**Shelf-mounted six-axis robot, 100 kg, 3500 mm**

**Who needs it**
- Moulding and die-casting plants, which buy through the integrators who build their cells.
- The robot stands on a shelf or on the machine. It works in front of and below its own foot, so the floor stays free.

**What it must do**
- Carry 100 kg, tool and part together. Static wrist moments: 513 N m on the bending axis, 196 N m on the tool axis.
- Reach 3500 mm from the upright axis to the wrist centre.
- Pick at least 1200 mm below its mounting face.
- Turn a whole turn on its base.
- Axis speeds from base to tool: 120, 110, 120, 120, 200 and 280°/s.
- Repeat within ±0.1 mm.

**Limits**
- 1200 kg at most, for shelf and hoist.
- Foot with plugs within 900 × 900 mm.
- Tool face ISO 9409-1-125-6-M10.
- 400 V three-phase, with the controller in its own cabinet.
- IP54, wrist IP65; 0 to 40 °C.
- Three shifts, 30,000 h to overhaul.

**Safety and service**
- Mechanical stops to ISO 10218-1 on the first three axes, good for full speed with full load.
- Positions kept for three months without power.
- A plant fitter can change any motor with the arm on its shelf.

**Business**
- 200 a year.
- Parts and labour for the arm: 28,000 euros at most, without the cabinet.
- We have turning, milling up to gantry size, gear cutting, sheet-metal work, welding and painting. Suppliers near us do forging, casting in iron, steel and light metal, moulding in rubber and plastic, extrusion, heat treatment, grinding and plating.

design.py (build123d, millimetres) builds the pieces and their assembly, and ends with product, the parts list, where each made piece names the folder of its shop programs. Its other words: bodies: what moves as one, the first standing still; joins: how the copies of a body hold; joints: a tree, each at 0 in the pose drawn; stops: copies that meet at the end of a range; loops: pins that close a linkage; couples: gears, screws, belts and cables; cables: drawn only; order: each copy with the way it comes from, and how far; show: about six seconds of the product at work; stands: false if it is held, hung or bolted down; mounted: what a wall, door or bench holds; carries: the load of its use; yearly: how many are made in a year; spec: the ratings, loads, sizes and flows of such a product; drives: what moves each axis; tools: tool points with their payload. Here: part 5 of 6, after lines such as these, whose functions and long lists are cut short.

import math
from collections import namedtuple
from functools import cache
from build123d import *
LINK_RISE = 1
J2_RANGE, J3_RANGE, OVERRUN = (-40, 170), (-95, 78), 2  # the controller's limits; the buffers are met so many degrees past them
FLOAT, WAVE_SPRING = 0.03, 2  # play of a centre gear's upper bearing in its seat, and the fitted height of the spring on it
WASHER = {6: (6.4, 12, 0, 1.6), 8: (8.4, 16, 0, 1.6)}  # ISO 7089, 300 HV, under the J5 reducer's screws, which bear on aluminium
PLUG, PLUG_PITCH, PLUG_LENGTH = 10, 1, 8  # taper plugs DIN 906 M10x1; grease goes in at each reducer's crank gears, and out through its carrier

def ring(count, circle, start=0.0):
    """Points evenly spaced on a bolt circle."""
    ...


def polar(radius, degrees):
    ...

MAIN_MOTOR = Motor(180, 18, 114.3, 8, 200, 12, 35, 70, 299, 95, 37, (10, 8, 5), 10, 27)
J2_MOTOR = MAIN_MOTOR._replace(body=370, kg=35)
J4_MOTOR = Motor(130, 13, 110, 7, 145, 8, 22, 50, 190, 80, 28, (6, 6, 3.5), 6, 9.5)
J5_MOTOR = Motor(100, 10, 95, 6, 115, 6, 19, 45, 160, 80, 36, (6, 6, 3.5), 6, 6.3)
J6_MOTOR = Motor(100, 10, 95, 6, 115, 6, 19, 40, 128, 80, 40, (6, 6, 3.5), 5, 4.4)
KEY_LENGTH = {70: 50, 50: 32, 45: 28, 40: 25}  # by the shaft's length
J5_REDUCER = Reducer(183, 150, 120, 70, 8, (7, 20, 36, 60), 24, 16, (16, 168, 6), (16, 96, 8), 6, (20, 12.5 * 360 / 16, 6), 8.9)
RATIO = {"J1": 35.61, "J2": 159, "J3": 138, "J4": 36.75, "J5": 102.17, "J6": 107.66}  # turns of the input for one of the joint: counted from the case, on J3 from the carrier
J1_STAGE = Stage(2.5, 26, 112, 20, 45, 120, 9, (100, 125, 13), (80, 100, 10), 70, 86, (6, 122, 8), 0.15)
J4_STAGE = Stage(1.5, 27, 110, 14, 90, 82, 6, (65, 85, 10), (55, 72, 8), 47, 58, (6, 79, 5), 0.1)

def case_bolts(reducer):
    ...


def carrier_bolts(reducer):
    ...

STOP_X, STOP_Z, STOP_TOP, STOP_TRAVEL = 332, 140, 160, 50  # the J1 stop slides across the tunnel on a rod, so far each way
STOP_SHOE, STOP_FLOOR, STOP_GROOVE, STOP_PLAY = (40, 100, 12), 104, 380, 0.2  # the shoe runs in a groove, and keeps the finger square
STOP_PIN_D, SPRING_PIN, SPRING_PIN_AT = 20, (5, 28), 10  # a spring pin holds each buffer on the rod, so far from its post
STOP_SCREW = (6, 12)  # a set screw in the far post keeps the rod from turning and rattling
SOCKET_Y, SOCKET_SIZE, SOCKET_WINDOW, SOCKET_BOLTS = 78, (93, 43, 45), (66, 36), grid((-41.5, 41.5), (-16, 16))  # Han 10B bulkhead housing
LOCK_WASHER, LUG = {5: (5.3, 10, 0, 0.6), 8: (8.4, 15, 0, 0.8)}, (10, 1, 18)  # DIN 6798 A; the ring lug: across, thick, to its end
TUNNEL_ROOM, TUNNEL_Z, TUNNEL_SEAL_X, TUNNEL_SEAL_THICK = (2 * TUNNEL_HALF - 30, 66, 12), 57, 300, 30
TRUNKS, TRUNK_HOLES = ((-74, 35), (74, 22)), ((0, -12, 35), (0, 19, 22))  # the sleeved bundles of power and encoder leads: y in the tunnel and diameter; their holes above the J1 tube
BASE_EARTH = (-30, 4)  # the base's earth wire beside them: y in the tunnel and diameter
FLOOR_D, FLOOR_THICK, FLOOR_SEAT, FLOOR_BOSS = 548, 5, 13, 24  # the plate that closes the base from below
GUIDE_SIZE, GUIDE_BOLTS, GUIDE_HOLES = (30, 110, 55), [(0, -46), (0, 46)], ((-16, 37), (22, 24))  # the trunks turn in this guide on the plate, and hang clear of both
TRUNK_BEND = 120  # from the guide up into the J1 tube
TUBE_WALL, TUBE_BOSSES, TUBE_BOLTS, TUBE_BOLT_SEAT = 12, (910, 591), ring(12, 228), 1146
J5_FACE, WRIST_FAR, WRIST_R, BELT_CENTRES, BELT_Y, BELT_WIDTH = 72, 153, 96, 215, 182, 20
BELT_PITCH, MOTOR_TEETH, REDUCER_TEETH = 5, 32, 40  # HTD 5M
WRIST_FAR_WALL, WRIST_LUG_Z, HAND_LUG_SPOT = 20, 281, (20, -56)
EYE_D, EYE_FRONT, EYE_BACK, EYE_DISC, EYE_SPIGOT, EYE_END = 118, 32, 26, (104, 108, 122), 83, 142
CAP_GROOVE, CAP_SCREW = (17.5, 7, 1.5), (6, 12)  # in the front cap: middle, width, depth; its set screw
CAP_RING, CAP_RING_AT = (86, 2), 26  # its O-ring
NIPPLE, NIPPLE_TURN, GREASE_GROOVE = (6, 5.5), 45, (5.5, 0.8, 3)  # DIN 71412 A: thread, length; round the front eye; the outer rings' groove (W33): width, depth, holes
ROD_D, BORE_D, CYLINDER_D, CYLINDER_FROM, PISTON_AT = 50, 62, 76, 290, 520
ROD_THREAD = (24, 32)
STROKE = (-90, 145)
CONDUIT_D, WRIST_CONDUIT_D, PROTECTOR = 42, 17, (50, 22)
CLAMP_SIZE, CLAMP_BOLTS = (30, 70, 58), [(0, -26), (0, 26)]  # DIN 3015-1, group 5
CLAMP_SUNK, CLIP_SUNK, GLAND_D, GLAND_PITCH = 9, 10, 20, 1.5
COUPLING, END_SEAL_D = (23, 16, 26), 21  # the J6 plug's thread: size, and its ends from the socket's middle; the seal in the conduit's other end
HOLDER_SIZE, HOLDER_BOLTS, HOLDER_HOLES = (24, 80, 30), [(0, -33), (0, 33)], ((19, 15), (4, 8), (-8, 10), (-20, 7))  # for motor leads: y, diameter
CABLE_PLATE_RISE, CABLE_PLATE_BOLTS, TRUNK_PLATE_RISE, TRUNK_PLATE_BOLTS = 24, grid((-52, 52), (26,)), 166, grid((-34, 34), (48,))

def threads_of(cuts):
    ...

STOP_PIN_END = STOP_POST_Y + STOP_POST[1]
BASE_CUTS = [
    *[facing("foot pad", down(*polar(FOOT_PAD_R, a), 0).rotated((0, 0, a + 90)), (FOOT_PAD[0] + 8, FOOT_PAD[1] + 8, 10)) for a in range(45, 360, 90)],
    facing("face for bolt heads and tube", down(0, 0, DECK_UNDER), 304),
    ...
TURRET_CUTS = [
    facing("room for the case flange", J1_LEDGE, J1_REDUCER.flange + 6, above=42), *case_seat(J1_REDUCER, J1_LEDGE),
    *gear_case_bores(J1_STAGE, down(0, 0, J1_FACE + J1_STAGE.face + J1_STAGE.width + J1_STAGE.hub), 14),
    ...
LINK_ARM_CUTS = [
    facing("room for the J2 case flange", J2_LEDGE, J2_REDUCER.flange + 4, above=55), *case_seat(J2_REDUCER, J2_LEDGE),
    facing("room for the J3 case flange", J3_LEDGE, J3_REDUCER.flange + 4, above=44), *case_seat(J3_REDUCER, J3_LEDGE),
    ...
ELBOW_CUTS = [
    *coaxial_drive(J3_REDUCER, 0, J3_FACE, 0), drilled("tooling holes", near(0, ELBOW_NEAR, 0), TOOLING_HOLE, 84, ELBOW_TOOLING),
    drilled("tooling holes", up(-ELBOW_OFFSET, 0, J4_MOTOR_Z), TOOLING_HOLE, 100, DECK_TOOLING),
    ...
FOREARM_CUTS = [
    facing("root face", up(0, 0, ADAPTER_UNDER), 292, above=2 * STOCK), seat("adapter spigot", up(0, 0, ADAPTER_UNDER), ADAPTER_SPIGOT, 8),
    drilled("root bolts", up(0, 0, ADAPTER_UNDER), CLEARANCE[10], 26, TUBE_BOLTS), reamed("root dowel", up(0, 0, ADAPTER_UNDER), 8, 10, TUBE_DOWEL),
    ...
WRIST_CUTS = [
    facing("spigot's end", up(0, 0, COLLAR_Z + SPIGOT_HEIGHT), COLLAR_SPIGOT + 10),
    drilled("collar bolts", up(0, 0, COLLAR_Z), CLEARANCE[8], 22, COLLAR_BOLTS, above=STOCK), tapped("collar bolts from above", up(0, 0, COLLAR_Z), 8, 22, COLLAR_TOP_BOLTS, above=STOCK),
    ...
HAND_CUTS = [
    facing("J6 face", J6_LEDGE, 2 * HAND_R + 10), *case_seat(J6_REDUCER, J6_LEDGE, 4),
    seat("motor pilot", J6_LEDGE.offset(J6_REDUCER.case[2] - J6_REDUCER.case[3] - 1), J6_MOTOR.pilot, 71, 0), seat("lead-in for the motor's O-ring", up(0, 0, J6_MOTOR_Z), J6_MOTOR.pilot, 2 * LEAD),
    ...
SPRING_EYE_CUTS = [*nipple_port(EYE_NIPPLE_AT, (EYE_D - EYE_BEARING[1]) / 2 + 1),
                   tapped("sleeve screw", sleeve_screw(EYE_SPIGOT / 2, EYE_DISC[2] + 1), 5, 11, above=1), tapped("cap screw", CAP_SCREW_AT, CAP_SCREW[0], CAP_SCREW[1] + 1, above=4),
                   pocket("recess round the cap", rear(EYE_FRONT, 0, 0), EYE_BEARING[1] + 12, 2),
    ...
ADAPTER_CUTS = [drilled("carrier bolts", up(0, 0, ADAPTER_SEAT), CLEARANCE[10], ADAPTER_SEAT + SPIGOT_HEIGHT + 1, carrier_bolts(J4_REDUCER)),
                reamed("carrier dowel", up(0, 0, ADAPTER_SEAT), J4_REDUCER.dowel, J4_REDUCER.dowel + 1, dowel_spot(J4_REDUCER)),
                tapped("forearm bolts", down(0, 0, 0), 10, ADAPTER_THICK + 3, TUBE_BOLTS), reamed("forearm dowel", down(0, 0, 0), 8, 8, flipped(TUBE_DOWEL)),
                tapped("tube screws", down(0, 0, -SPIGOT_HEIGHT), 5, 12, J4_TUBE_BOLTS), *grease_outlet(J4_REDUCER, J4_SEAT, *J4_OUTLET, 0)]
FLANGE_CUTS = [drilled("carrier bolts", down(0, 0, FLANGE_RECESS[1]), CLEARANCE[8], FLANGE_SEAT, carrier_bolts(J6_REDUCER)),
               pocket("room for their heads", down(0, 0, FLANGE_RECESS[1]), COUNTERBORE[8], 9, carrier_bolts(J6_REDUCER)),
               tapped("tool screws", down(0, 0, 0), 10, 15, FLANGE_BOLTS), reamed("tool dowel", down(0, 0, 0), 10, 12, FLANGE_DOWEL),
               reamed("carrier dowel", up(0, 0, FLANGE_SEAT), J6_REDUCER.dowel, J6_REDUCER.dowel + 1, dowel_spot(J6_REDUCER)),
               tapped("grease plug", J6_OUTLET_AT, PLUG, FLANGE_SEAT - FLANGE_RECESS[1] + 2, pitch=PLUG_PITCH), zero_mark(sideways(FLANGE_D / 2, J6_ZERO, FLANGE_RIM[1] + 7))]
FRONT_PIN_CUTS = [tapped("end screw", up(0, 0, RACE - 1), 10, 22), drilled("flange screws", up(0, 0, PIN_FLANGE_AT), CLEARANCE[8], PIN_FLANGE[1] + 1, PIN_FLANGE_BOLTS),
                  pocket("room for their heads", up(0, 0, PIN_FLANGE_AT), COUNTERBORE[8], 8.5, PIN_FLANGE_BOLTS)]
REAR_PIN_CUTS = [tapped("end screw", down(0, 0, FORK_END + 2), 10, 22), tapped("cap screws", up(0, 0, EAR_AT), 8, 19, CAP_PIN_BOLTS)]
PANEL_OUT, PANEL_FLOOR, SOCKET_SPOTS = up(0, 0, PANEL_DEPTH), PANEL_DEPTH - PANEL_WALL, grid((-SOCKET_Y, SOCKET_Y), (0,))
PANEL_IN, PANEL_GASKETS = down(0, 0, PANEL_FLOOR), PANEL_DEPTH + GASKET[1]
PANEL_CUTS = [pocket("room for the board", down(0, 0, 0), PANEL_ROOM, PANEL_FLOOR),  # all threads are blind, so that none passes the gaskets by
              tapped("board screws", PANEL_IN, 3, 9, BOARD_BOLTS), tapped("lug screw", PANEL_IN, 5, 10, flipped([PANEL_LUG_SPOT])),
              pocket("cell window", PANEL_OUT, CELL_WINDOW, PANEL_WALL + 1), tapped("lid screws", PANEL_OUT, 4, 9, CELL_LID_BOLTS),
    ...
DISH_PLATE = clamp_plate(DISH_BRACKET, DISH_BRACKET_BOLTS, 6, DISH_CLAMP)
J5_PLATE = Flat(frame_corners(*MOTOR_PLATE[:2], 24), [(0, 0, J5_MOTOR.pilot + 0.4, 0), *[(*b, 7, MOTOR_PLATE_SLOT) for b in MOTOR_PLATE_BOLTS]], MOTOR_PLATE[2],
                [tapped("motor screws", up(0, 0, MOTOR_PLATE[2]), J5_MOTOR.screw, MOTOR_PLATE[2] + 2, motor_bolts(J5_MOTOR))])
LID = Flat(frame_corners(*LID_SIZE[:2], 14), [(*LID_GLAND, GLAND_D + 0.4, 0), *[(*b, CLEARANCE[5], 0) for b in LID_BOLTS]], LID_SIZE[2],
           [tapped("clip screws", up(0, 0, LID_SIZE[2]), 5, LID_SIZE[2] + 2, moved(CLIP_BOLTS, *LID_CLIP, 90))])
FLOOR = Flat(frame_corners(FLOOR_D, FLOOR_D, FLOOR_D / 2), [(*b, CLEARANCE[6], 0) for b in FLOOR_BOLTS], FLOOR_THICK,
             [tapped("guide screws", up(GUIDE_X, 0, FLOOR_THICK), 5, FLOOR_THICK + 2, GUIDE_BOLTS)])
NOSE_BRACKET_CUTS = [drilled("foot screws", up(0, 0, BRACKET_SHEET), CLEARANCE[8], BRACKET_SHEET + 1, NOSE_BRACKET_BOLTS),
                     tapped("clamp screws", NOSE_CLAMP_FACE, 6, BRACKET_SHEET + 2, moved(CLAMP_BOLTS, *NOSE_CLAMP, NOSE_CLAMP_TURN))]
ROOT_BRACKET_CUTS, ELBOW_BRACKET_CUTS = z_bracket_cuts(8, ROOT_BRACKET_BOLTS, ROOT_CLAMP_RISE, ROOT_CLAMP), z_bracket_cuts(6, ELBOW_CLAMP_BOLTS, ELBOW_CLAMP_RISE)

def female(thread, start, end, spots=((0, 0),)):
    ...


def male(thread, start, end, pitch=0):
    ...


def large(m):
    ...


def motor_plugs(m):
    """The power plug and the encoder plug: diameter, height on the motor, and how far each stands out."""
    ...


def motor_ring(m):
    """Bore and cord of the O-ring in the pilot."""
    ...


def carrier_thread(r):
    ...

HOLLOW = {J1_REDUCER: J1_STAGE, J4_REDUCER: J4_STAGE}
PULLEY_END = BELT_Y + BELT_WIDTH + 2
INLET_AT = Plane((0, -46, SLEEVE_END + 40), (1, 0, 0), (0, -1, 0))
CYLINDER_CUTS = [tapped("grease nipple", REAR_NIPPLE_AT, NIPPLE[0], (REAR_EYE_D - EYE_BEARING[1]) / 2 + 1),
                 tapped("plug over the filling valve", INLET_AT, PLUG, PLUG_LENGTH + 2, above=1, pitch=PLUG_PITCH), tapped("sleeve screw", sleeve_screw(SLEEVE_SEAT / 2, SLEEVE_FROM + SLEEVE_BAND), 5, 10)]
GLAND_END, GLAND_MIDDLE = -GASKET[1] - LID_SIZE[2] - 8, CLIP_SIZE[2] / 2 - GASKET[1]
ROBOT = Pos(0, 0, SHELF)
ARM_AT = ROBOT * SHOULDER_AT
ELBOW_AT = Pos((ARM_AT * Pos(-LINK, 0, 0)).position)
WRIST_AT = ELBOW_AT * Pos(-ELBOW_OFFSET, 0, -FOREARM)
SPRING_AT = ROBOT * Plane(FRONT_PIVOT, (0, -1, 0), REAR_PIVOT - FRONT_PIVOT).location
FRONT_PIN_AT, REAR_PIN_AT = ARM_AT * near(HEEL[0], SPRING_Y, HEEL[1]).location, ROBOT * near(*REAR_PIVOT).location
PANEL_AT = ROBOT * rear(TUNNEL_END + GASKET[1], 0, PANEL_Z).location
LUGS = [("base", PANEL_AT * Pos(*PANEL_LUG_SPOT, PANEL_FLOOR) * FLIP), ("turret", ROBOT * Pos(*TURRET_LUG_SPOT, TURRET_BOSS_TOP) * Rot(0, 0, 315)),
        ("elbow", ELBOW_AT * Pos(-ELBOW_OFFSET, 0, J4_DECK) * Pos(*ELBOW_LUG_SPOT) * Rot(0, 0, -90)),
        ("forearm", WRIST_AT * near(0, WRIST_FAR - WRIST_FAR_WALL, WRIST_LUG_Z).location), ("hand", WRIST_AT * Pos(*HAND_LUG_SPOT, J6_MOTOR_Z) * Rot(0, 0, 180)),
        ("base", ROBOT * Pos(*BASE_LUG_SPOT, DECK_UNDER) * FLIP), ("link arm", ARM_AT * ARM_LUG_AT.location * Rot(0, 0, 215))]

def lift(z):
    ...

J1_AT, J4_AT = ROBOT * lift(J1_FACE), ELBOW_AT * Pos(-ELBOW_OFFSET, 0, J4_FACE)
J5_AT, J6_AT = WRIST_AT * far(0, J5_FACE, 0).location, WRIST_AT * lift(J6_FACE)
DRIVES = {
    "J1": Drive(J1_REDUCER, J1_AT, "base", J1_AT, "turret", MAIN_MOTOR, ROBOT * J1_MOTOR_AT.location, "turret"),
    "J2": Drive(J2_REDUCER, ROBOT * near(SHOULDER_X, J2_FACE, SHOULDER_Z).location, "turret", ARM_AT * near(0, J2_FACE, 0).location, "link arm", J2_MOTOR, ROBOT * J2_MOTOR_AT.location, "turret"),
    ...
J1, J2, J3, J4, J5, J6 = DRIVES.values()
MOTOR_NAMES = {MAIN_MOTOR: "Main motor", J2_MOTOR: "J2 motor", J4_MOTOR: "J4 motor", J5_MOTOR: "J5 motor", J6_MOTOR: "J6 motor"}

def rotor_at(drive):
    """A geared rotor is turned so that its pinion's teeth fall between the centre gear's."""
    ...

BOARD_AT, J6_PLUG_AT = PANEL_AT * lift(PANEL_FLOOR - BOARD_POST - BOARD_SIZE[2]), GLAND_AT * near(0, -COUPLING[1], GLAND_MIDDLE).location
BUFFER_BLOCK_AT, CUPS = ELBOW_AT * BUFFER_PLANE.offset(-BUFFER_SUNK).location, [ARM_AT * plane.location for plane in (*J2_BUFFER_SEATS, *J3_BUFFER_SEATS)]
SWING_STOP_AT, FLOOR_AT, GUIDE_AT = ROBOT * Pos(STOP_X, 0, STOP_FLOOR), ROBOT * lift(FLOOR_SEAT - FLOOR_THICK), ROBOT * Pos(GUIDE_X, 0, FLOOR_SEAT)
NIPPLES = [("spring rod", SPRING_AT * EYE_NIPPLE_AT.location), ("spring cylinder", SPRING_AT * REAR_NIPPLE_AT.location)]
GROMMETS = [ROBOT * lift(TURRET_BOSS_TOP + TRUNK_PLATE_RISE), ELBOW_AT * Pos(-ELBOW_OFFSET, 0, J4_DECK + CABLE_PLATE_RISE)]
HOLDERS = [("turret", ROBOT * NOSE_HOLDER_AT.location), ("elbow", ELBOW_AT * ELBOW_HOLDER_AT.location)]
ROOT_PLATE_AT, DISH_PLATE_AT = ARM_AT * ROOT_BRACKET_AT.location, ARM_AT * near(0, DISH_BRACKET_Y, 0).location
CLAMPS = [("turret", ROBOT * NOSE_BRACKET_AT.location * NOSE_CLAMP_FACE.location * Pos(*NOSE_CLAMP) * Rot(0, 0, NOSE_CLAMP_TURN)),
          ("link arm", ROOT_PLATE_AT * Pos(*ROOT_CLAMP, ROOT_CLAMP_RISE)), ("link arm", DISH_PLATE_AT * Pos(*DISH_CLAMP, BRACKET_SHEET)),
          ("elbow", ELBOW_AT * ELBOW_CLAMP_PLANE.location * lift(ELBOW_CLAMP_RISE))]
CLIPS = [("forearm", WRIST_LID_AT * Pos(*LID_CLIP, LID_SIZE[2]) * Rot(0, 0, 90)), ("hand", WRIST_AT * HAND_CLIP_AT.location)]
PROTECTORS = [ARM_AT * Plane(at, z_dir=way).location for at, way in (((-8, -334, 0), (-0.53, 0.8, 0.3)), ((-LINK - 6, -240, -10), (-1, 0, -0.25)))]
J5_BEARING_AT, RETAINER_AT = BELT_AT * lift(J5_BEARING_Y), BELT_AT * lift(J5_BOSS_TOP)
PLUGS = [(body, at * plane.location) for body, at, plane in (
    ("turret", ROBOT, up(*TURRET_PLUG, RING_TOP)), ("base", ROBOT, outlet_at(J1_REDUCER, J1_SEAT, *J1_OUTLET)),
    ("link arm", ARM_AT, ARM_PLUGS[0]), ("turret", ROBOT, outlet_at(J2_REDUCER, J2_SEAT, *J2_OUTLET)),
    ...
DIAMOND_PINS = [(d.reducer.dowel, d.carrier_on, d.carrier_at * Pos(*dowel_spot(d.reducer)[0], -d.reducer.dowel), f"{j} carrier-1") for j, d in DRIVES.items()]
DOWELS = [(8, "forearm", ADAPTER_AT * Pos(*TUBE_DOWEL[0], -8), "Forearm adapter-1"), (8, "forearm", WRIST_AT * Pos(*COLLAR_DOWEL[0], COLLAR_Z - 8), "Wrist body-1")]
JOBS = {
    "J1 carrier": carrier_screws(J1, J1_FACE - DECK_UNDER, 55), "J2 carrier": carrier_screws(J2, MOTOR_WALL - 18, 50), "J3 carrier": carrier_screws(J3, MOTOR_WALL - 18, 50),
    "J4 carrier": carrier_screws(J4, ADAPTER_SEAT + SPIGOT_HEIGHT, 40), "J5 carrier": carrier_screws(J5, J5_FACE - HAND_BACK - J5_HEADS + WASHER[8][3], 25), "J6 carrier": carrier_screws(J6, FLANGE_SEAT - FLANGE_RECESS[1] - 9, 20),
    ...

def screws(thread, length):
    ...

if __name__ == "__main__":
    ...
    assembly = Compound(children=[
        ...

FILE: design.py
        *screws(12, 50),  # Screw M12x50
        *screws(16, 50),  # Screw M16x50
        *screws(16, 55),  # Screw M16x55
    ])

# ================================================================ the product
WHITE, BLACK, STEEL = "white paint", "#262626 paint", "blackened steel"
IRON, ALUMINIUM, GEAR_STEEL, SHEET = "ductile iron", "aluminium A356", "case-hardening steel 16MnCr5", "mild steel S235"
pieces, bodies, joins = {}, {"base": []}, []


def made(name, material, finish, cuts=()):
    pieces[name] = {"folder": name.lower().replace(" ", "_"), "material": material, "finish": finish, **({"threads": threads_of(cuts)} if threads_of(cuts) else {})}


def bought(name, what, material="steel", finish="steel", grams=None, threads=None):
    pieces[name] = {"bought": what, "material": material, "finish": finish, **({"grams": round(grams)} if grams else {}), **({"threads": threads} if threads else {})}


def on(body, *copies):
    bodies.setdefault(body, []).extend(copies)
    return list(copies)


def copies(name, count, first=1):
    return [f"{name}-{k}" for k in range(first, first + count)]


def rings(name, k):
    return [f"{name} inner ring-{k}", f"{name} outer ring-{k}"]


# The foundry delivers the iron castings in EN-GJS-500-7, stress-relieved, and the aluminium ones solution-treated and aged to T6.
made("Base", IRON, WHITE, BASE_CUTS)
made("Turret", IRON, WHITE, TURRET_CUTS)
made("Link arm", IRON, WHITE, LINK_ARM_CUTS)
made("Elbow housing", IRON, WHITE, ELBOW_CUTS)
made("Forearm adapter", "steel C45", WHITE, ADAPTER_CUTS)
made("Forearm tube", ALUMINIUM, WHITE, FOREARM_CUTS)
made("Wrist body", ALUMINIUM, WHITE, WRIST_CUTS)
made("Belt cover", ALUMINIUM, WHITE)
made("Wrist lid", SHEET, WHITE, LID.cuts)
made("Tilting housing", ALUMINIUM, WHITE, HAND_CUTS)
made("Tool flange", "steel C45", STEEL, FLANGE_CUTS)
made("Swing stop", "alloy steel 42CrMo4", WHITE)
made("Stop pin", "steel C45", "zinc steel")
for name in ("J1 buffer", "J2 buffer", "J3 buffer"):
    made(name, SHEET, WHITE)
made("Buffer", "steel C45", "#505050 paint")
made("Floor plate", SHEET, WHITE, FLOOR.cuts)
made("Connector panel", "aluminium 6061-T6", WHITE, PANEL_CUTS)
made("Battery board", "FR4", "green plastic")
made("Cell lid", SHEET, WHITE)
for name in ("Cable plate", "Trunk plate", "Bearing retainer"):
    made(name, SHEET, "zinc steel")
for name in ("Panel gasket", "Cell lid gasket", "Wrist lid gasket", "Belt cover gasket"):
    made(name, "rubber NBR", "black rubber")
made("Spring eye", "cast steel", WHITE, SPRING_EYE_CUTS)
made("Rod sleeve", "acetal (POM)", "#1c1c1c plastic")
made("Spring sleeve", "acetal (POM)", "#404040 plastic")
made("Front pin", "alloy steel 42CrMo4", STEEL, FRONT_PIN_CUTS)
made("Rear pin", "alloy steel 42CrMo4", STEEL, REAR_PIN_CUTS)
made("Pin bush", "steel C45", STEEL)
made("Front cap", "steel C45", WHITE)
made("Rear cap", "steel C45", WHITE)
made("Large end washer", "alloy steel 42CrMo4", STEEL)
made("Small end washer", "alloy steel 42CrMo4", STEEL)
made("Motor plate", SHEET, "zinc steel", J5_PLATE.cuts)
for name, cuts in (("Nose bracket", NOSE_BRACKET_CUTS), ("Root bracket", ROOT_BRACKET_CUTS), ("Dish bracket", DISH_PLATE.cuts), ("Elbow bracket", ELBOW_BRACKET_CUTS)):
    made(name, SHEET, "#3a3a3a paint", cuts)

bought("Spring pin", "spring pin ISO 8752 {}x{}".format(*SPRING_PIN), "spring steel", STEEL)
bought("Grease nipple", "grease nipple DIN 71412 A M6", finish=STEEL, threads=male(NIPPLE[0], 0, -NIPPLE[1]))
bought("Trunk guide", "hinged cable guide for bundles 35 and 22, with 2 of play", "PA6", "#262626 plastic")
bought("Trunk post", f"spacer 16 x 9 x {TRUNK_PLATE_RISE}", finish=STEEL)
pieces["Cap O-ring"] = {"bought": "ORING {}x{}".format(*CAP_RING), "material": "rubber NBR", "finish": "black rubber"}
bought("Power socket", "Han 10B bulkhead housing with PE and three Han CD modules, 9 x 40 A and 12 x 10 A, for 6 motors at 400 V", "aluminium", "light grey paint", 350)
bought("Signal socket", "Han 10B bulkhead housing with 42-pole insert 10 A", "aluminium", "light grey paint", 300)
bought("Socket gasket", "flange gasket for a Han 10B bulkhead housing", "rubber NBR", "black rubber")
bought("Earth lock washer", "serrated lock washer DIN 6798 A 8.4", finish="zinc steel")
bought("Lug lock washer", "serrated lock washer DIN 6798 A 5.3", finish="zinc steel")
bought("Earth lug", "ring lug DIN 46234 5-6 for the earth wire", "copper", "zinc steel")
bought("Wrist seal", "split cable entry seal for a bore 128, for cables 10, 7, 7 and 6", "rubber NBR", "black rubber")
bought("Trunk grommet", "split cable grommet for a hole 72, for bundles 35 and 22", "rubber NBR", "black rubber")
bought("Lead grommet", "split cable grommet for a hole 56, for cables 10, 7, 7 and 6", "rubber NBR", "black rubber")
bought("Lead holder", "hinged cable clamp for cables 15, 10, 8 and 7", "PA6", "#262626 plastic")
bought("Plate spacer", "spacer 12 x 6.6 x 24", finish="zinc steel")
bought("Tunnel seal", "split cable entry seal for an opening 230 x 66, for bundles 35 and 22 and a wire 4", "rubber EPDM", "black rubber")
bought("Board spacer", "spacer 6 x 3.2 x 16", "PA6", "white plastic")
GAS_SPRING = "nitrogen gas spring cylinder, hollow rod 50, stroke 235, 1.7 litres at 13.27 MPa and 20 C"
bought("Spring cylinder", GAS_SPRING, finish=WHITE, grams=12100, threads=threads_of(CYLINDER_CUTS))
bought("Spring rod", GAS_SPRING, finish="chrome", grams=4000, threads=male(ROD_THREAD[0], EYE_END, EYE_END - ROD_THREAD[1]))
bought("Wiper ring", "wiper ring 88 x 102", "rubber NBR", "#404040 plastic")
bought("Breather", "snap-in breather for a hole 10", "PA6", "#404040 plastic")
bought("Eye seal", "lip seal DIN 3760 60x80x8", "rubber NBR", "black rubber")
bought("Wide eye seal", "lip seal DIN 3760 60x90x8", "rubber NBR", "black rubber")
bought("Rod sleeve band", "band clamp 88 with a hole for a locking screw", finish="#404040 paint")
bought("Spring sleeve band", "band clamp 102 with a hole for a locking screw", finish="#404040 paint")
bought("Motor pulley", f"toothed pulley HTD {MOTOR_TEETH}-5M-20 with flanges, bore 19 with keyway", "aluminium", "aluminium")
bought("Reducer pulley", f"toothed pulley HTD {REDUCER_TEETH}-5M-20, bore 20 with keyway", "aluminium", "aluminium")
bought("Belt", "toothed belt HTD 610-5M-20", "rubber CR", "black rubber")
bought("J5 input key", "parallel key DIN 6885 A 6x6x18")
bought("J5 input seal", "lip seal DIN 3760 25x35x6", "rubber NBR", "black rubber")
bought("Clamp half", "pipe clamp half DIN 3015-1, 42", "PP", "#2c2c2c plastic")
bought("Wrist clip", "hinged conduit holder 17", "PA6", "#262626 plastic")
bought("Hand clip", "hinged conduit holder 21", "PA6", "#262626 plastic")
bought("Conduit end seal", "conduit end seal 17 for cables 7 and 6, IP67", "rubber NBR", "black rubber")
COUPLER = "angled bulkhead coupler M23 with its inner plug, keyed, for motor, brake and encoder, 630 V 15 A, IP67"
bought("J6 socket", COUPLER, "zinc", "#262626 plastic", 90, [*male(GLAND_D, 0, GLAND_END, GLAND_PITCH),
       {"male": True, "d": COUPLING[0], "pitch": 1, "from": (0, -COUPLING[1], GLAND_MIDDLE), "to": (0, -COUPLING[2], GLAND_MIDDLE)}])
bought("J6 inner plug", COUPLER, "PA6", "#262626 plastic")
bought("J6 plug", "keyed hybrid plug M23 for conduit 17, 630 V 15 A, IP67", "zinc", "#262626 plastic", threads=[{**male(COUPLING[0], 0, COUPLING[2] - COUPLING[1], 1)[0], "male": False}])
bought("Gland nut", "gland lock nut M20x1.5", "PA6", "#262626 plastic", threads=[{**male(GLAND_D, 0, 6, GLAND_PITCH)[0], "male": False}])
bought("Gland gasket", "sealing washer 20 x 26 x 1.5", "rubber NBR", "black rubber")
for thread in WASHER:
    pieces[f"Washer {thread}"] = {"bought": f"ISO7089 M{thread}", "finish": STEEL}
for name in ("Grease plug", "Gas inlet plug", "Test plug"):
    bought(name, "taper screw plug DIN 906 M10x1", finish="zinc steel", threads=male(PLUG, 0, -PLUG_LENGTH, PLUG_PITCH))
for name, size in (("Cap set screw", CAP_SCREW), ("Stop set screw", STOP_SCREW)):
    pieces[name] = {"bought": "ISO4026 M{}x{}".format(*size), "finish": STEEL}
for ring_name in ("inner ring", "outer ring"):
    bought(f"Eye bearing {ring_name}", "spherical roller bearing 22210 W33, 50x90x23", grams=310)
    bought(f"J1 gear bearing {ring_name}", "ball bearing 6820 C3, 100x125x13", grams=160)
    bought(f"J4 gear bearing {ring_name}", "ball bearing 6813 C3, 65x85x10", grams=65)
    bought(f"J5 input bearing {ring_name}", "double-row angular contact ball bearing 3204-2RS, 20x47x20.6", grams=80)

on("turret", "Turret-1", "Nose bracket-1", "Rear pin-1", "Pin bush-1", "Rear cap-1", "Large end washer-3", "Eye bearing inner ring-2", "Trunk plate-1", "Trunk grommet-1",
   *copies("Trunk post", 2))
on("link arm", "Link arm-1", "Root bracket-1", "Dish bracket-1", "Front pin-1", "Large end washer-2", "Eye bearing inner ring-1")
CUP_NAMES = on("link arm", *copies("J2 buffer", 2), *copies("J3 buffer", 2))
on("elbow", "Elbow housing-1", "Elbow bracket-1", "Cable plate-1", "Lead grommet-1", "Buffer-1", *copies("Plate spacer", 2))
on("forearm", "Forearm adapter-1", "Forearm tube-1", "Wrist body-1", "Wrist seal-1", "Test plug-1", "Belt cover-1", "Belt cover gasket-1", "Wrist lid-1", "Wrist lid gasket-1",
   "J6 socket-1", "J6 inner plug-1", "J6 plug-1", "Gland gasket-1", "Gland nut-1", "Wrist clip-1", "Motor plate-1", "Belt-1", "J5 input seal-1", "J5 input bearing outer ring-1", "Bearing retainer-1")
J5_CASE_WASHERS, J5_CARRIER_WASHERS = on("forearm", *copies("Washer 6", J5_REDUCER.case_bolts[0])), on("hand", *copies("Washer 8", J5_REDUCER.bolts[0]))
on("hand", "Tilting housing-1", "Hand clip-1", "Conduit end seal-1")
on("flange", "Tool flange-1")
on("swing stop", "Swing stop-1")
on("spring cylinder", "Spring cylinder-1", "Gas inlet plug-1", "Spring sleeve-1", "Wiper ring-1", "Breather-1", "Spring sleeve band-1", "Eye bearing outer ring-2", "Eye seal-2", "Wide eye seal-1")
on("spring rod", "Spring rod-1", "Spring eye-1", "Rod sleeve-1", "Rod sleeve band-1", "Front cap-1", "Cap O-ring-1", "Cap set screw-1", "Eye bearing outer ring-1", "Eye seal-1")
on("J1 rotor", "Large end washer-1")
on("J4 rotor", "Small end washer-1")
on("J5 rotor", "Motor pulley-1", "Small end washer-2")
on("J5 input", "Reducer pulley-1", "Small end washer-3", "J5 input key-1", "J5 input bearing inner ring-1")
# Lip seals, dowels and pin shanks (m6) and keys (P9) are tight by their standard's oversize, but drawn at their nominal size
joins += [["Front pin-1", "Link arm-1", "press"], ["Eye bearing outer ring-1", "Spring eye-1", "press"], ["Eye bearing outer ring-2", "Spring cylinder-1", "press"],
          ["Eye seal-1", "Spring eye-1", "press"], ["Eye seal-2", "Spring cylinder-1", "press"], ["Wide eye seal-1", "Spring cylinder-1", "press"],
          ["Tunnel seal-1", "Base-1", "press"], ["Wrist seal-1", "Wrist body-1", "press"], ["Trunk grommet-1", "Trunk plate-1", "press"], ["Lead grommet-1", "Cable plate-1", "press"],
          ["Wiper ring-1", "Spring sleeve-1", "press"], ["Rod sleeve band-1", "Rod sleeve-1", "clamp"], ["Spring sleeve band-1", "Spring sleeve-1", "clamp"],
          ["Breather-1", "Spring sleeve-1", "snap"], ["J5 input seal-1", "Wrist body-1", "press"],
          ["J5 input bearing outer ring-1", "Wrist body-1", "press"], ["Conduit end seal-1", "Hand clip-1", "press"],
          *[[pin, held, "press"] for pin, tube in zip(copies("Spring pin", 2), copies("J1 buffer", 2)) for held in ("Stop pin-1", tube)]]

# The parts of each reducer and motor: name, copies, share of the catalogue mass (0: it weighs as solid steel), and for the motor material and finish.
REDUCER_PARTS = [("case", 1, 0.29), ("carrier", 1, 0.4), ("input gear", 1, 0), ("crankshaft", 3, 0), ("cycloid disc", 2, 0.14), ("main bearing inner ring", 2, 0), ("main bearing outer ring", 2, 0)]
MOTOR_PARTS = [("case", 1, 0.24, "aluminium", BLACK), ("stator", 1, 0.43, "steel", "copper"), ("rotor", 1, 0.25, "steel", "steel"), ("bearing", 2, 0, "steel", "steel"),
               ("brake", 1, 0, "steel", "zinc steel"), ("encoder", 1, 0.01, "PBT-GF30", "blue plastic")]
REDUCER_TYPES = {"J1": "320C, hollow, 3136 N m", "J2": "500N, 4900 N m", "J3": "380N, 3724 N m", "J4": "120C, hollow, 1176 N m", "J5": "60N, 600 N m", "J6": "25N, 245 N m"}

MOTOR_TYPES = {MAIN_MOTOR: "5.5 kW, 35 N m to 1500 rpm, 3100 rpm at most, flange 180", J2_MOTOR: "7.5 kW, 48 N m to 1500 rpm, 3000 rpm at most, flange 180, 60 N m held by the brake",
               J4_MOTOR: "2 kW, 9.5 N m to 2000 rpm, 3000 rpm at most, flange 130",
               J5_MOTOR: "2 kW, 6.4 N m to 3000 rpm, 6000 rpm at most, flange 100", J6_MOTOR: "1 kW, 3.2 N m to 3000 rpm, 6000 rpm at most, flange 100"}
REDUCER, MOTOR = {}, {}  # the copies that come as one unit
for joint, d in DRIVES.items():
    r, m, motor = d.reducer, d.motor, MOTOR_NAMES[d.motor]
    unit, number = f"cycloidal reducer {REDUCER_TYPES[joint]}, ratio {RATIO[joint]}", [j for j, other in DRIVES.items() if other.motor is m].index(joint) + 1
    for part, count, share in REDUCER_PARTS:
        bought(f"{joint} {part}", unit, finish={"case": WHITE, "carrier": STEEL}.get(part, "steel"), grams=1000 * r.kg * share / count)
    bought(f"{joint} output seal", unit, "rubber NBR", "black rubber")
    pieces[f"{joint} carrier"]["threads"] = female(r.bolts[2], 0, carrier_thread(r), carrier_bolts(r))
    REDUCER[joint] = [*on(d.case_on, f"{joint} case-1", f"{joint} output seal-1", *copies(f"{joint} main bearing outer ring", 2)),
                      *on(d.carrier_on, f"{joint} carrier-1", *copies(f"{joint} crankshaft", 3), *copies(f"{joint} cycloid disc", 2), *copies(f"{joint} main bearing inner ring", 2))]
    on(f"{joint} input" if joint in ("J1", "J4", "J5") else f"{joint} rotor", f"{joint} input gear-1")
    for part, count, share, material, finish in MOTOR_PARTS:
        bought(f"{motor} {part}", f"AC servo motor 400 V {MOTOR_TYPES[m]}, with {'oil seal, ' * (m is not J5_MOTOR)}24 V brake, absolute encoder and PTC thermal protector", material, finish, 1000 * m.kg * share / count)
    pieces[f"{motor} rotor"]["threads"] = female(m.end_screw, -m.reach, 2.5 * m.end_screw - m.reach)
    bought(f"{motor} key", f"parallel key DIN 6885 A {m.key[0]}x{m.key[1]}x{KEY_LENGTH[m.reach]}")
    MOTOR[joint] = {part: f"{motor} {part}-{number}" for part in ("case", "stator", "rotor", "brake", "encoder", "key", "O-ring")}
    MOTOR[joint]["unit"] = [*on(d.motor_on, *(MOTOR[joint][part] for part in ("case", "stator", "brake", "encoder")), *copies(f"{motor} bearing", 2, 2 * number - 1)), *on(f"{joint} rotor", MOTOR[joint]["rotor"])]
    joins.append([*on(f"{joint} rotor", MOTOR[joint]["key"]), MOTOR[joint]["rotor"], "press"])
    if m is not J5_MOTOR:
        pieces[f"{motor} O-ring"] = {"bought": "ORING {}x{}".format(*motor_ring(m)), "material": "rubber NBR", "finish": "black rubber"}
        on(d.motor_on, MOTOR[joint]["O-ring"])
        bought(f"{motor} shaft seal", pieces[f"{motor} case"]["bought"], "rubber NBR", "black rubber")
        MOTOR[joint]["unit"] += on(d.motor_on, f"{motor} shaft seal-{number}")
    if r in HOLLOW:
        s, housing = HOLLOW[r], "Turret-1" if joint == "J1" else "Elbow housing-1"
        made(f"{joint} centre gear", GEAR_STEEL, "steel")
        made(f"{joint} pinion", GEAR_STEEL, "steel")
        made(f"{joint} cable tube", "steel C45", STEEL)
        bought(f"{joint} tube seal", "lip seal DIN 3760 {}x{}x{}".format(*s.seal), "rubber NBR", "black rubber")
        pieces[f"{joint} tube O-ring"] = {"bought": "ORING 75x3" if joint == "J1" else "ORING 51.5x2", "material": "rubber NBR", "finish": "black rubber"}
        pieces[f"{joint} input gear"]["threads"] = female(s.bolts[2], s.face, r.length - r.gears + 1, ring(*s.bolts[:2]))
        on(f"{joint} input", f"{joint} centre gear-1", *copies(f"{joint} gear bearing inner ring", 2))
        on(f"{joint} rotor", f"{joint} pinion-1")
        on(d.carrier_on, f"{joint} cable tube-1", f"{joint} tube O-ring-1", f"{joint} gear bearing outer ring-1")
        on(d.case_on, f"{joint} tube seal-1", f"{joint} gear bearing outer ring-2", f"{joint} wave spring-1")
        bought(f"{joint} wave spring", f"bearing preload wave spring for a bore {s.bearing[1]}, free height 5, 300 N at {WAVE_SPRING}", "spring steel", grams=15)
        joins += [[f"{joint} tube seal-1", housing, "press"], [f"{joint} gear bearing outer ring-1", f"{joint} carrier-1", "press"],
                  *[[name, f"{joint} input gear-1", "press"] for name in copies(f"{joint} gear bearing inner ring", 2)]]
pieces["J5 case"]["threads"] = female(6, J5_REDUCER.case[2], J5_REDUCER.case[1], case_bolts(J5_REDUCER))
pieces["J5 input gear"]["threads"] = female(6, PULLEY_END - 1 - J5_FACE, PULLEY_END - 16 - J5_FACE)
joins.append(["J5 input key-1", "J5 input gear-1", "press"])

SCREWS, DOWEL, counted = {}, [], {}
for job, s in JOBS.items():
    name = f"Screw M{s.thread}x{s.length}"
    pieces[name] = {"bought": f"ISO4762 M{s.thread}x{s.length}", "finish": "zinc steel" if job == "panel" else STEEL}
    SCREWS[job] = on(s.body, *copies(name, len(s.places), counted.get(name, 0) + 1))
    counted[name] = counted.get(name, 0) + len(s.places)
for size, *_ in DIAMOND_PINS:
    bought(f"Diamond pin {size}", f"diamond locating pin {size}x{2 * size}, hardened and ground, shank m6")
for size, *_ in DOWELS:
    pieces[f"Dowel {size}"] = {"bought": f"ISO2338 {size}x{2 * size}"}
for kind, pins in (("Diamond pin", DIAMOND_PINS), ("Dowel", DOWELS)):
    for size, body, _, pressed_in in pins:
        name = f"{kind} {size}"
        counted[name] = counted.get(name, 0) + 1
        DOWEL += on(body, f"{name}-{counted[name]}")
        joins.append([DOWEL[-1], pressed_in, "press"])
for k, (body, _) in enumerate(PLUGS):
    on(body, f"Grease plug-{k + 1}")
for k, (body, _) in enumerate(LUGS):
    on(body, f"Lug lock washer-{k + 1}", f"Earth lug-{k + 1}")
for k, (body, _) in enumerate(CLAMPS):
    on(body, *copies("Clamp half", 2, 2 * k + 1))
for k, (body, _) in enumerate(NIPPLES):
    on(body, f"Grease nipple-{k + 1}")
for k, (body, _) in enumerate(HOLDERS):
    on(body, f"Lead holder-{k + 1}")


# ---------------------------------------------------------------- joints
def spot(at, x=0, y=0, z=0):
    return [round(v, 3) for v in (at * Pos(x, y, z)).position]


def axis(at, x=0, y=0, z=1):
    return [round(v, 5) for v in (at * Pos(x, y, z)).position - at.position]


def hinge(name, parent, child, at, way, span=None, **more):
    return {"name": name, "type": "hinge", "on": parent, "moves": child, "at": spot(at), "axis": way, **({"range": list(span)} if span else {}), **more}


UP, DOWN, NEAR, FAR, AHEAD, BEHIND = [0, 0, 1], [0, 0, -1], [0, -1, 0], [0, 1, 0], [-1, 0, 0], [1, 0, 0]
joints = [
    hinge("J1", "base", "turret", J1_AT, UP, (-180, 180)),
    hinge("J2", "turret", "link arm", J2.carrier_at, NEAR, [end - 90 + LINK_RISE for end in J2_RANGE]),
    hinge("J3", "link arm", "elbow", J3.carrier_at, NEAR, [end - LINK_RISE for end in J3_RANGE]),
    hinge("J4", "elbow", "forearm", J4_AT, UP, (-200, 200)),
    hinge("J5", "forearm", "hand", J5_AT, NEAR, (-130, 130)),
    hinge("J6", "hand", "flange", J6_AT, UP, (-360, 360)),
    *[hinge(f"{j} rotor", d.case_on if j == "J2" else d.motor_on, f"{j} rotor", d.motor_at, UP if j in ("J1", "J4", "J6") else NEAR) for j, d in DRIVES.items()],
    hinge("J1 input", "turret", "J1 input", J1_AT * lift(J1_STAGE.face), UP), hinge("J4 input", "elbow", "J4 input", J4_AT * lift(J4_STAGE.face), UP), hinge("J5 input", "forearm", "J5 input", J5_BEARING_AT, NEAR),
    hinge("spring swing", "turret", "spring cylinder", REAR_PIN_AT, NEAR),
    {"name": "spring stroke", "type": "slide", "on": "spring cylinder", "moves": "spring rod", "at": spot(SPRING_AT, z=CYLINDER_FROM), "axis": axis(SPRING_AT, z=-1), "range": list(STROKE)},
    # The turret's lug pushes it along its rod to a buffer, which ends J1 at 181 degrees either way; coming round again, the lug pushes it back.
    {"name": "swing stop", "type": "slide", "on": "base", "moves": "swing stop", "at": spot(SWING_STOP_AT, z=STOP_Z - STOP_FLOOR), "axis": FAR, "range": [-STOP_TRAVEL, STOP_TRAVEL], "holds_by": "load"}]


def reduction(joint, follows, sign):
    return {"follows": follows, "drive": joint, "ratio": sign * RATIO[joint], "between": [f"{joint} input gear-1", f"{joint} crankshaft-1"], "unit": True}


couples = [reduction("J1", "J1 input", -1), reduction("J2", "J2 rotor", -1), reduction("J3", "J3 rotor", 1), reduction("J4", "J4 input", 1), reduction("J5", "J5 input", 1), reduction("J6", "J6 rotor", 1),
           *[{"follows": f"{j} rotor", "drive": f"{j} input", "ratio": -s.wheel / s.pinion, "between": [f"{j} pinion-1", f"{j} centre gear-1"]} for j, s in (("J1", J1_STAGE), ("J4", J4_STAGE))],
           {"follows": "J5 rotor", "drive": "J5 input", "between": ["Motor pulley-1", "Reducer pulley-1"], "belt": "Belt-1"}]
# Motor torque x ratio x 0.8 (0.85 in the wrist), and no more than the reducer's rating; at peak 2.5 times that. N m, N m, degrees a second.
# Stretched out, with the full load 523 from J5, they hold: J2 4570 (7970, less the gas spring's 3400), J3 3210, J4 and J5 530, J6 196.
# Standing, the main bearings of J2 carry 6810 of their 11000 N m at most, with a hot, fast spring, and those of J4 2340 of 3920.
# With that load at full reach the controller holds J1 and J2 to 1.8 and J3 to 3.3 rad/s2. Axes that move together share these limits:
# their fractions of them, and the squares of their fractions of top speed, add up to 1 at most. The bearings then carry up to 10520 (J2) and 3870 (J4).
RATINGS = {"J1": (3130, 7820, 120), "J2": (4900, 12250, 110), "J3": (3720, 9300, 120), "J4": (1130, 2820, 120), "J5": (600, 1500, 200), "J6": (245, 610, 280)}
LOAD_CENTRE = 523


# ---------------------------------------------------------------- order of assembly
def put(what, way, travel):
    return {"put": [what] if isinstance(what, str) else what, "from": way, "travel": travel}


def first(what):
    return {"put": [what] if isinstance(what, str) else what}


def group(name, *steps):
    return {"group": name, "steps": list(steps)}


def screw_in(job):
    return put(SCREWS[job], axis(JOBS[job].places[0]), JOBS[job].length + 25)


def plug_in(*numbers):
    return [put(f"Grease plug-{k}", axis(PLUGS[k - 1][1]), 25) for k in numbers]


def roll_on(name):
    """What is stretched over its seat, or split and laid round its cables."""
    return {"put": [name], "in_place": "opened"}


def lug_on(k, *path):
    return [{"put": parts, "path": list(path) or [axis(LUGS[k][1], z=35)]} for parts in ([f"Lug lock washer-{k + 1}"], [f"Earth lug-{k + 1}"], SCREWS[f"lug {k}"])]


def cups_on():
    return [step for k, (name, at) in enumerate(zip(CUP_NAMES, CUPS)) for step in (put(name, FAR, 130), put(SCREWS[f"cup {k}"], axis(at), 140))]


def cable_plate_on(job, spacer, plate, rubber, *path):
    return [*({"put": parts, "path": list(path)} for parts in (copies(spacer, 2), [plate])), screw_in(job), roll_on(rubber)]


def nipple_in(k):
    return put(f"Grease nipple-{k + 1}", axis(NIPPLES[k][1]), 25)


def motor_group(joint, *hub):
    """The motor with its O-ring, its key and what sits on its shaft."""
    d, m = DRIVES[joint], MOTOR[joint]
    shaft = axis(d.motor_at, z=-1)
    return group(f"{joint} motor", first(m["unit"]), *[roll_on(m["O-ring"])] * (joint != "J5"), put(m["key"], axis(rotor_at(d), 1, 0, 0), 15),
                 *[put(part, shaft, d.motor.reach + 10) for part in hub], *[screw_in(f"{joint} shaft")] * bool(hub))


def reducer_group(joint, *more):
    d = DRIVES[joint]
    return group(f"{joint} reducer", first(REDUCER[joint]), put(DOWEL[int(joint[1]) - 1], axis(d.carrier_at, z=-1), 30), *more)


def hollow_group(joint):
    return reducer_group(joint, put(rings(f"{joint} gear bearing", 1), UP, 50), put(f"{joint} input gear-1", UP, 50), put(f"{joint} centre gear-1", UP, 60), screw_in(f"{joint} gear"),
                         put(rings(f"{joint} gear bearing", 2), UP, 30), put(f"{joint} wave spring-1", UP, 30))


def clamp_on(k):
    way = axis(CLAMPS[k][1])
    return [put(f"Clamp half-{2 * k + 1}", way, 100), put(f"Clamp half-{2 * k + 2}", way, 100), screw_in(f"clamp {k}")]


BACK = axis(SPRING_AT, z=-1)
order = [
    first("Base-1"), group("J1 tube", first("J1 cable tube-1"), roll_on("J1 tube O-ring-1")), put("@J1 tube", DOWN, 380), screw_in("J1 tube"), put("Swing stop-1", UP, 110),
    put(copies("J1 buffer", 2), UP, 80), put("Stop pin-1", FAR, 2 * STOP_PIN_END + 110), put(copies("Spring pin", 2), BEHIND, 80), put("Stop set screw-1", BEHIND, 30), *lug_on(5), *plug_in(2),
    # turret and J1
    group("turret", first("Turret-1"), put("J1 tube seal-1", DOWN, 220), hollow_group("J1"), put("@J1 reducer", DOWN, 220), screw_in("J1 case"), *plug_in(1, 4)),
    put("@turret", UP, 260), screw_in("J1 carrier"), *lug_on(1), *cable_plate_on("trunk plate", "Trunk post", "Trunk plate-1", "Trunk grommet-1", [0, 0, 300]), put("Lead holder-1", FAR, 60), screw_in("holder 0"),
    motor_group("J1", "J1 pinion-1", "Large end washer-1"), put("@J1 motor", UP, 400), screw_in("J1 motor"),
    # link arm and J2
    group("link arm", first("Link arm-1"), put("Front pin-1", NEAR, 160), screw_in("pin flange"), reducer_group("J2"), put("@J2 reducer", FAR, 130), screw_in("J2 case"),
          reducer_group("J3"), put("@J3 reducer", FAR, 220), screw_in("J3 case"), *plug_in(3, 5), *cups_on(), *lug_on(6)),
    put("@link arm", NEAR, 380), screw_in("J2 carrier"), motor_group("J2", "J2 input gear-1"), put("@J2 motor", FAR, 320), screw_in("J2 motor"),
    # elbow with J4, then J3
    group("elbow", first("Elbow housing-1"), put("J4 tube seal-1", DOWN, 120), hollow_group("J4"), put("@J4 reducer", DOWN, 120), screw_in("J4 case"),
          *lug_on(2), *cable_plate_on("cable plate", "Plate spacer", "Cable plate-1", "Lead grommet-1", [0, 0, 16], [0, 240, 0]), put("Lead holder-2", FAR, 240), screw_in("holder 1"),
          motor_group("J4", "J4 pinion-1", "Small end washer-1"), put("@J4 motor", UP, 540), screw_in("J4 motor"), *plug_in(6, 7), put("Buffer-1", NEAR, 100), screw_in("buffer")),
    put("@elbow", FAR, 200), screw_in("J3 carrier"), motor_group("J3", "J3 input gear-1"), put("@J3 motor", FAR, 360), screw_in("J3 motor"),
    group("adapter", first("Forearm adapter-1"), put(DOWEL[6], DOWN, 40)), put("@adapter", DOWN, 50), screw_in("J4 carrier"), *plug_in(8),
    group("J4 tube", first("J4 cable tube-1"), roll_on("J4 tube O-ring-1")), put("@J4 tube", DOWN, 200), screw_in("J4 tube"),
    put("Forearm tube-1", DOWN, 50),
    *[{"put": [name], "path": [[0, 0, -50], [2 * x, -2 * y, 0]]} for name, (x, y) in zip(SCREWS["forearm"], TUBE_BOLTS)],
    # the wrist, on a bench
    group("wrist", first("Wrist body-1"), *lug_on(3, [0, WRIST_FAR_WALL - WRIST_FAR, 0], [0, 0, 130]), put(DOWEL[7], UP, 30), put("J5 input seal-1", NEAR, 280), put(rings("J5 input bearing", 1), FAR, 40),
          put("Bearing retainer-1", FAR, 20), screw_in("retainer"), put("J5 input gear-1", NEAR, 330), put("J5 input key-1", BEHIND, 20),
          group("hand", first("Tilting housing-1"), reducer_group("J5"), put("@J5 reducer", FAR, 30), put(J5_CARRIER_WASHERS, NEAR, 40), screw_in("J5 carrier"), motor_group("J6", "J6 input gear-1"), put("@J6 motor", UP, 240), screw_in("J6 motor"), *lug_on(4),
                reducer_group("J6"), put("@J6 reducer", DOWN, 70), screw_in("J6 case"), put("Tool flange-1", DOWN, 30), screw_in("J6 carrier"), *plug_in(10, 11, 12)),
          put("@hand", NEAR, 280), put(J5_CASE_WASHERS, FAR, 40), screw_in("J5 case"), *plug_in(9),
          motor_group("J5"), group("J5 drive", first("@J5 motor"), put("Motor plate-1", FAR, 60), screw_in("J5 motor")), put("@J5 drive", FAR, 240), screw_in("motor plate"),
          put("Motor pulley-1", FAR, 60), put("Small end washer-2", FAR, 20), screw_in("J5 shaft"), put("Reducer pulley-1", FAR, 50), put("Small end washer-3", FAR, 20), screw_in("J5 input"),
          {"put": ["Belt-1"], "in_place": "wound"},  # endless: it slips on with the motor slid inward
          put("Belt cover gasket-1", FAR, 80), put("Belt cover-1", FAR, 80), screw_in("belt cover"), put("Wrist seal-1", UP, 50), put("Test plug-1", AHEAD, 40)),
    put("@wrist", DOWN, 50), screw_in("collar"), screw_in("collar top"),
    # gas spring, charged once it is pinned in
    group("gas spring", first(["Spring cylinder-1", "Spring rod-1"]), put("Gas inlet plug-1", axis(SPRING_AT * INLET_AT.location), 25),
          put("Eye seal-2", FAR, 30), put(rings("Eye bearing", 2), NEAR, 80), put("Wide eye seal-1", NEAR, 30), nipple_in(1),
          put("Spring sleeve-1", BACK, 600), put("Spring sleeve band-1", BACK, 600), screw_in("spring sleeve"), put("Breather-1", axis(SPRING_AT, 0, 1, 0), 20), put("Wiper ring-1", BACK, 220),
          put("Rod sleeve-1", BACK, 400), put("Rod sleeve band-1", BACK, 60), put("Spring eye-1", BACK, 60), screw_in("rod sleeve"), put("Eye seal-1", NEAR, 80), put(rings("Eye bearing", 1), NEAR, 80), nipple_in(0)),
    {**put("@gas spring", NEAR, 200), "turn": {"at": spot(FRONT_PIN_AT), "axis": NEAR, "angle": 15}},
    put("Rear pin-1", NEAR, 220), put("Pin bush-1", FAR, 90), put("Large end washer-3", FAR, 20), screw_in("rear pin"), put("Rear cap-1", NEAR, 30), screw_in("cap pin"), screw_in("cap"),
    put("Large end washer-2", NEAR, 100), screw_in("front pin"), group("front cap", first("Front cap-1"), roll_on("Cap O-ring-1")), put("@front cap", NEAR, 100), put("Cap set screw-1", BACK, 30),
    # harness
    group("dish bracket", first("Dish bracket-1"), *clamp_on(2)),  # clamped to the conduit outside, and drawn into the arm with it, tilted over the dish's rim
    {"put": ["@dish bracket"], "turn": {"at": spot(DISH_PLATE_AT, -1000, 0, 0), "axis": axis(ARM_AT), "angle": 4}, "path": [axis(ARM_AT, *polar(400, 184), 0), [0, -120, 0]]}, screw_in("dish bracket"),
    put("Nose bracket-1", UP, 120), screw_in("nose bracket"), *clamp_on(0), put("Root bracket-1", NEAR, 220), screw_in("root bracket"), *clamp_on(1),
    put("Elbow bracket-1", NEAR, 240), screw_in("elbow bracket"), *clamp_on(3),
    group("wrist lid", first("Wrist lid-1"), put("Gland gasket-1", NEAR, 20), put(["J6 socket-1", "J6 inner plug-1"], NEAR, 60), put("Gland nut-1", FAR, 20)),
    put("Wrist lid gasket-1", NEAR, 60), put("@wrist lid", NEAR, 60), screw_in("lid"), put("J6 plug-1", DOWN, 30), put("Wrist clip-1", NEAR, 60), screw_in("clip 0"),
    put("Hand clip-1", NEAR, 60), screw_in("clip 1"), put("Conduit end seal-1", axis(CLIPS[1][1], 1, 0, 0), 40),
    group("panel", first("Connector panel-1"), put(copies("Socket gasket", 2), BEHIND, 30), put(["Power socket-1", "Signal socket-1"], BEHIND, 30), screw_in("socket"),
          put("Earth lock washer-1", BEHIND, 30), screw_in("earth"), *lug_on(0), put(copies("Board spacer", 4), AHEAD, 45), put("Battery board-1", AHEAD, 45), screw_in("board")),
    put("Tunnel seal-1", BEHIND, 100), put("Panel gasket-1", BEHIND, 30), put("@panel", BEHIND, 60), screw_in("panel"),
    put("Cell lid gasket-1", BEHIND, 60), put("Cell lid-1", BEHIND, 60), screw_in("cell lid"),
    group("floor", first("Floor plate-1"), put("Trunk guide-1", UP, 30), screw_in("guide")), put("@floor", DOWN, 100), screw_in("floor")]


# ---------------------------------------------------------------- cables
def cable(d, *stations, finish="black rubber"):
    """Each station: body, point, and a direction where the cable is held; the others follow their neighbours."""
    through = []
    for k, (body, point, *way) in enumerate(stations):
        before, after = Vector(*stations[max(k - 1, 0)][1]), Vector(*stations[min(k + 1, len(stations) - 1)][1])
        through.append([body, point, way[0] if way else [round(v, 3) for v in (after - before).normalized()]])
    return {"d": d, "finish": finish, "through": through}


def run(body, at, *points):
    return [(body, spot(at, *p[:3]), *([axis(at, *p[3])] if len(p) > 3 else [])) for p in points]


def held(body, at, height, reach, sign=-1):
    """Straight through a clamp."""
    return run(body, at, *[(sign * x, 0, height, (sign, 0, 0)) for x in (-reach, reach)])


def at_plug(joint, which):
    """The last station of a motor's power (0) or encoder (1) lead."""
    d = DRIVES[joint]
    size, height, reach = motor_plugs(d.motor)[which]
    return run(d.motor_on, d.motor_at, (reach - size / 2, size, height, (0, -1, 0)) if large(d.motor) else (reach, 0, height, (-1, 0, 0)))


def through_clamp(k):
    return held(*CLAMPS[k], CLAMP_SIZE[2] / 2, CLAMP_SIZE[0] / 2)


def through_holder(k, hole, sign):
    body, at = HOLDERS[k]
    return held(body, at * Pos(0, HOLDER_HOLES[hole][0]), HOLDER_SIZE[2] / 2, HOLDER_SIZE[0] / 2, sign)


def at_lug(k, back, rise):
    """The last two stations of an earth wire."""
    return run(*LUGS[k], (LUG[2] + back, 0, rise), (LUG[2], 0, 3.6, AHEAD))


def s_bend(body, at, start, end):
    """Two arcs that join two runs along -x."""
    (x, y, z), (u, v, w) = start, end
    return run(body, at, (*start, AHEAD), ((x + u) / 2, (y + v) / 2, (z + w) / 2, tuple(Vector(u - x, 2.3 * (v - y), 2.3 * (w - z)).normalized())), (*end, AHEAD))


def trunk_way(y, guide_y, tube_y):
    """From the tunnel's seal through the guide, and up into the J1 tube."""
    z, rise = FLOOR_SEAT + GUIDE_SIZE[2] / 2, [(TRUNK_BEND * (1 - s), TRUNK_BEND * (1 - c), (-c, 0, s)) for c, s in (polar(1, a) for a in (0, 45, 90))]
    return [*run("base", ROBOT, (TUNNEL_SEAL_X + TUNNEL_SEAL_THICK, y, TUNNEL_Z, AHEAD)), *s_bend("base", ROBOT, (TUNNEL_SEAL_X, y, TUNNEL_Z), (TRUNK_BEND + GUIDE_SIZE[0], guide_y, z)),
            *run("base", ROBOT, *[(x, guide_y + (tube_y - guide_y) * k / 2, z + up_by, way) for k, (x, up_by, way) in enumerate(rise)])]


Z, MINUS_Z, EARTH_WIRE = (0, 0, 1), (0, 0, -1), "#9acd32 plastic"
CONDUIT_TEE = (-300, -211, 16, (-0.8, 0.6, -0.05))  # where the link arm's earth wire leaves the conduit, and the conduit's way there
# Rails, all but the backup from the controller's cabinet, which is left out and holds their breakers and fuses:
#   motors     six drives, 3 x 400 V, through the power socket and the 35 mm trunk: J1 and J3 16 A (40 A peak, 4 mm2), J2 21 A (52 A peak, 4 mm2), J4 and J5 5 A (13 A peak, 1.5 mm2), J6 3 A (8 A peak, 1 mm2)
#   brakes     24 V, 4.5 A in all, one switched output each, through the signal socket, and from behind the panel as a pair in each motor's power lead; they hold when it is off
#   encoders   5 V, 1.2 A in all, with data and the winding's temperature, through the signal socket and each motor's encoder lead in the 22 mm trunk
#   backup     3.6 V, 0.3 mA, from the cell on the battery board through its fuse into the signal trunk, one fed pair for each encoder
#   earth      from the power socket's PE to a lug in the panel, and as a core of the trunk and each power lead to its motor and to a lug on base, turret, link arm, elbow, wrist and hand
# The stop buttons on cabinet and pendant cut the drives' torque and the brakes' 24 V through two channels.
# A trunk is a sleeve round six leads, which run unbroken to their motors; those of J6 end at the coupler in the wrist's lid, and go on from there as a set of their own.
cables = [
    # trunks, which twist over the 0.73 m between the tunnel's seal and the grommet above the J1 tube: 250 degrees a metre, of the 360 that their leads are made for
    *[cable(d, *run("base", PANEL_AT, (side * SOCKET_Y, 0, PANEL_GASKETS - 14, MINUS_Z)), *trunk_way(y, guide[0], hole[1]),
            *run("turret", GROMMETS[0], (*hole[:2], -12, Z), (*hole[:2], 14, Z), (0, side * 8, 50, Z))) for side, (y, d), guide, hole in zip((-1, 1), TRUNKS, GUIDE_HOLES, TRUNK_HOLES)],
    cable(5, *run("base", BOARD_AT, (26, 4, 7, Z)), *run("base", PANEL_AT, (40, 4, PANEL_FLOOR - 6), (SOCKET_Y - 26, 4, PANEL_GASKETS - 14, Z)), finish="red plastic"),
    cable(4, *run("base", PANEL_AT, (-SOCKET_Y + 24, -4, PANEL_GASKETS - 14, MINUS_Z), (-SOCKET_Y + 28, -16, -11)), *at_lug(0, 14, 12), finish=EARTH_WIRE),
    cable(BASE_EARTH[1], *run("base", PANEL_AT, (-SOCKET_Y + 24, 6, PANEL_GASKETS - 14, MINUS_Z)),
          *run("base", ROBOT, *[(TUNNEL_SEAL_X + x, BASE_EARTH[0], TUNNEL_Z, AHEAD) for x in (TUNNEL_SEAL_THICK, 0)], (240, BASE_EARTH[0], 74), (170, BASE_EARTH[0], 92)), *at_lug(5, 20, 26), finish=EARTH_WIRE),
    cable(4, *run("link arm", ARM_AT, CONDUIT_TEE[:3], (-290, -150, 12)), *at_lug(6, 14, 20), finish=EARTH_WIRE),
    cable(4, *run("turret", GROMMETS[0], (6, -20, 26), (30, -36, 32), (52, -52, 6), (64, -62, -80)), *at_lug(1, 22, 24), finish=EARTH_WIRE),
    cable(4, *run("elbow", ELBOW_AT, (-278, -62, -230), (-290, -40, -255)), *at_lug(2, 22, 12), finish=EARTH_WIRE),
    cable(4, *run("forearm", WRIST_AT, (0, 13, 268, Z), (16, 36, 284), (44, 92, 282)), *at_lug(3, 18, 12), finish=EARTH_WIRE),

    cable(4, *run("hand", WRIST_AT, (4, -66, 33), (-16, -60, 4), (-20, -56, -46, MINUS_Z))),  # the hand's runs in a black sleeve as far as its tail
    cable(3, *run("hand", WRIST_AT, (-20, -56, -46, MINUS_Z)), *at_lug(4, 14, 10), finish=EARTH_WIRE),
    # The conduit from the turret to the elbow, with the leads of J3 to J6. From the nose to the arm's root 810 of it hang free, in a bow outside the gas spring and the heel;
    # the shortest way between those clamps is 640 at most.
    cable(CONDUIT_D, *run("turret", ROBOT, (0, -2, 546, (0, -0.2, 0.98)), (-14, -53, 625), (-52, -115, 649), (-143, -208, 664), (-217, -283, 673), (-271, -346, 645)), *through_clamp(0),
          *run("turret", ROBOT, (-498, -545, 472, (-0.88, 0, -0.47))), *run("link arm", PROTECTORS[0], (0, 0, 0, Z)), *through_clamp(1), *run("link arm", ARM_AT, CONDUIT_TEE)),
    cable(CONDUIT_D, *run("link arm", ARM_AT, CONDUIT_TEE, (-410, -176, 8, AHEAD)), *through_clamp(2), *run("link arm", ARM_AT, (-820, -224, 28), (-990, -228, 12), (-1075, -234, 5)),
          *run("link arm", PROTECTORS[1], (0, 0, 0, Z)), *run("elbow", ELBOW_AT, (-102, -246, -44)), *through_clamp(3), *run("elbow", ELBOW_AT, (-256, -208, -180), (-286, -136, -224), (-278, -62, -230))),
    *[cable(PROTECTOR[0], *run("link arm", at, *[(0, 0, side * PROTECTOR[1] / 2, Z) for side in (-1, 1)]), finish="#2c2c2c plastic") for at in PROTECTORS],
    *[cable(d, *run("turret", ROBOT, (6, 12, 551), (16, 60, 600 + 16 * k), (20, 160, 620 + 20 * k), (50, 245, 622 + 26 * k), (135, 275, 625 + 34 * k), (200, 225, 627 + 40 * k)), *at_plug("J1", k)) for k, d in enumerate((15, 8))],
    *[cable(d, *run("turret", ROBOT, (4, 16, 541), (14, 65, 566 + 14 * k), (16, 125, 540 + 16 * k), (6, 190, 485 + 18 * k), (-80, 248, 425 + 20 * k), (-230, 232, 330 + 18 * k)), *through_holder(0, k, -1),
            *run("turret", ROBOT, (-470, 290, 300 + 15 * k), (-590, 420 + 40 * k, 295), (-655, 455 + 42 * k, 350)), *at_plug("J2", k)) for k, d in enumerate((15, 8))],
    *[cable(d, *run("elbow", ELBOW_AT, (-278, -62, -230), (-232 - 8 * k, -24, -195)), *through_holder(1, k, 1),
            *run("elbow", ELBOW_AT, (-200 - 15 * k, 18, -58), (-188 - 10 * k, 70, -12), (-165, 150, 55), (-120, 245 + 40 * k, 105), (-82, 281 + 42 * k, 75)), *at_plug("J3", k)) for k, d in enumerate((15, 8))],
    *[cable(d, *run("elbow", ELBOW_AT, (-278, -62, -230), (-256, -22, -185)), *through_holder(1, k + 2, 1),
            *run("elbow", ELBOW_AT, (-228 - 10 * k, 22, -60), (-232 - 10 * k, 90, -34), (-230 - 8 * k, 190, -40), (-226, 226 - 14 * k, -84 + 18 * k)), *at_plug("J4", k)) for k, d in enumerate((10, 7))],
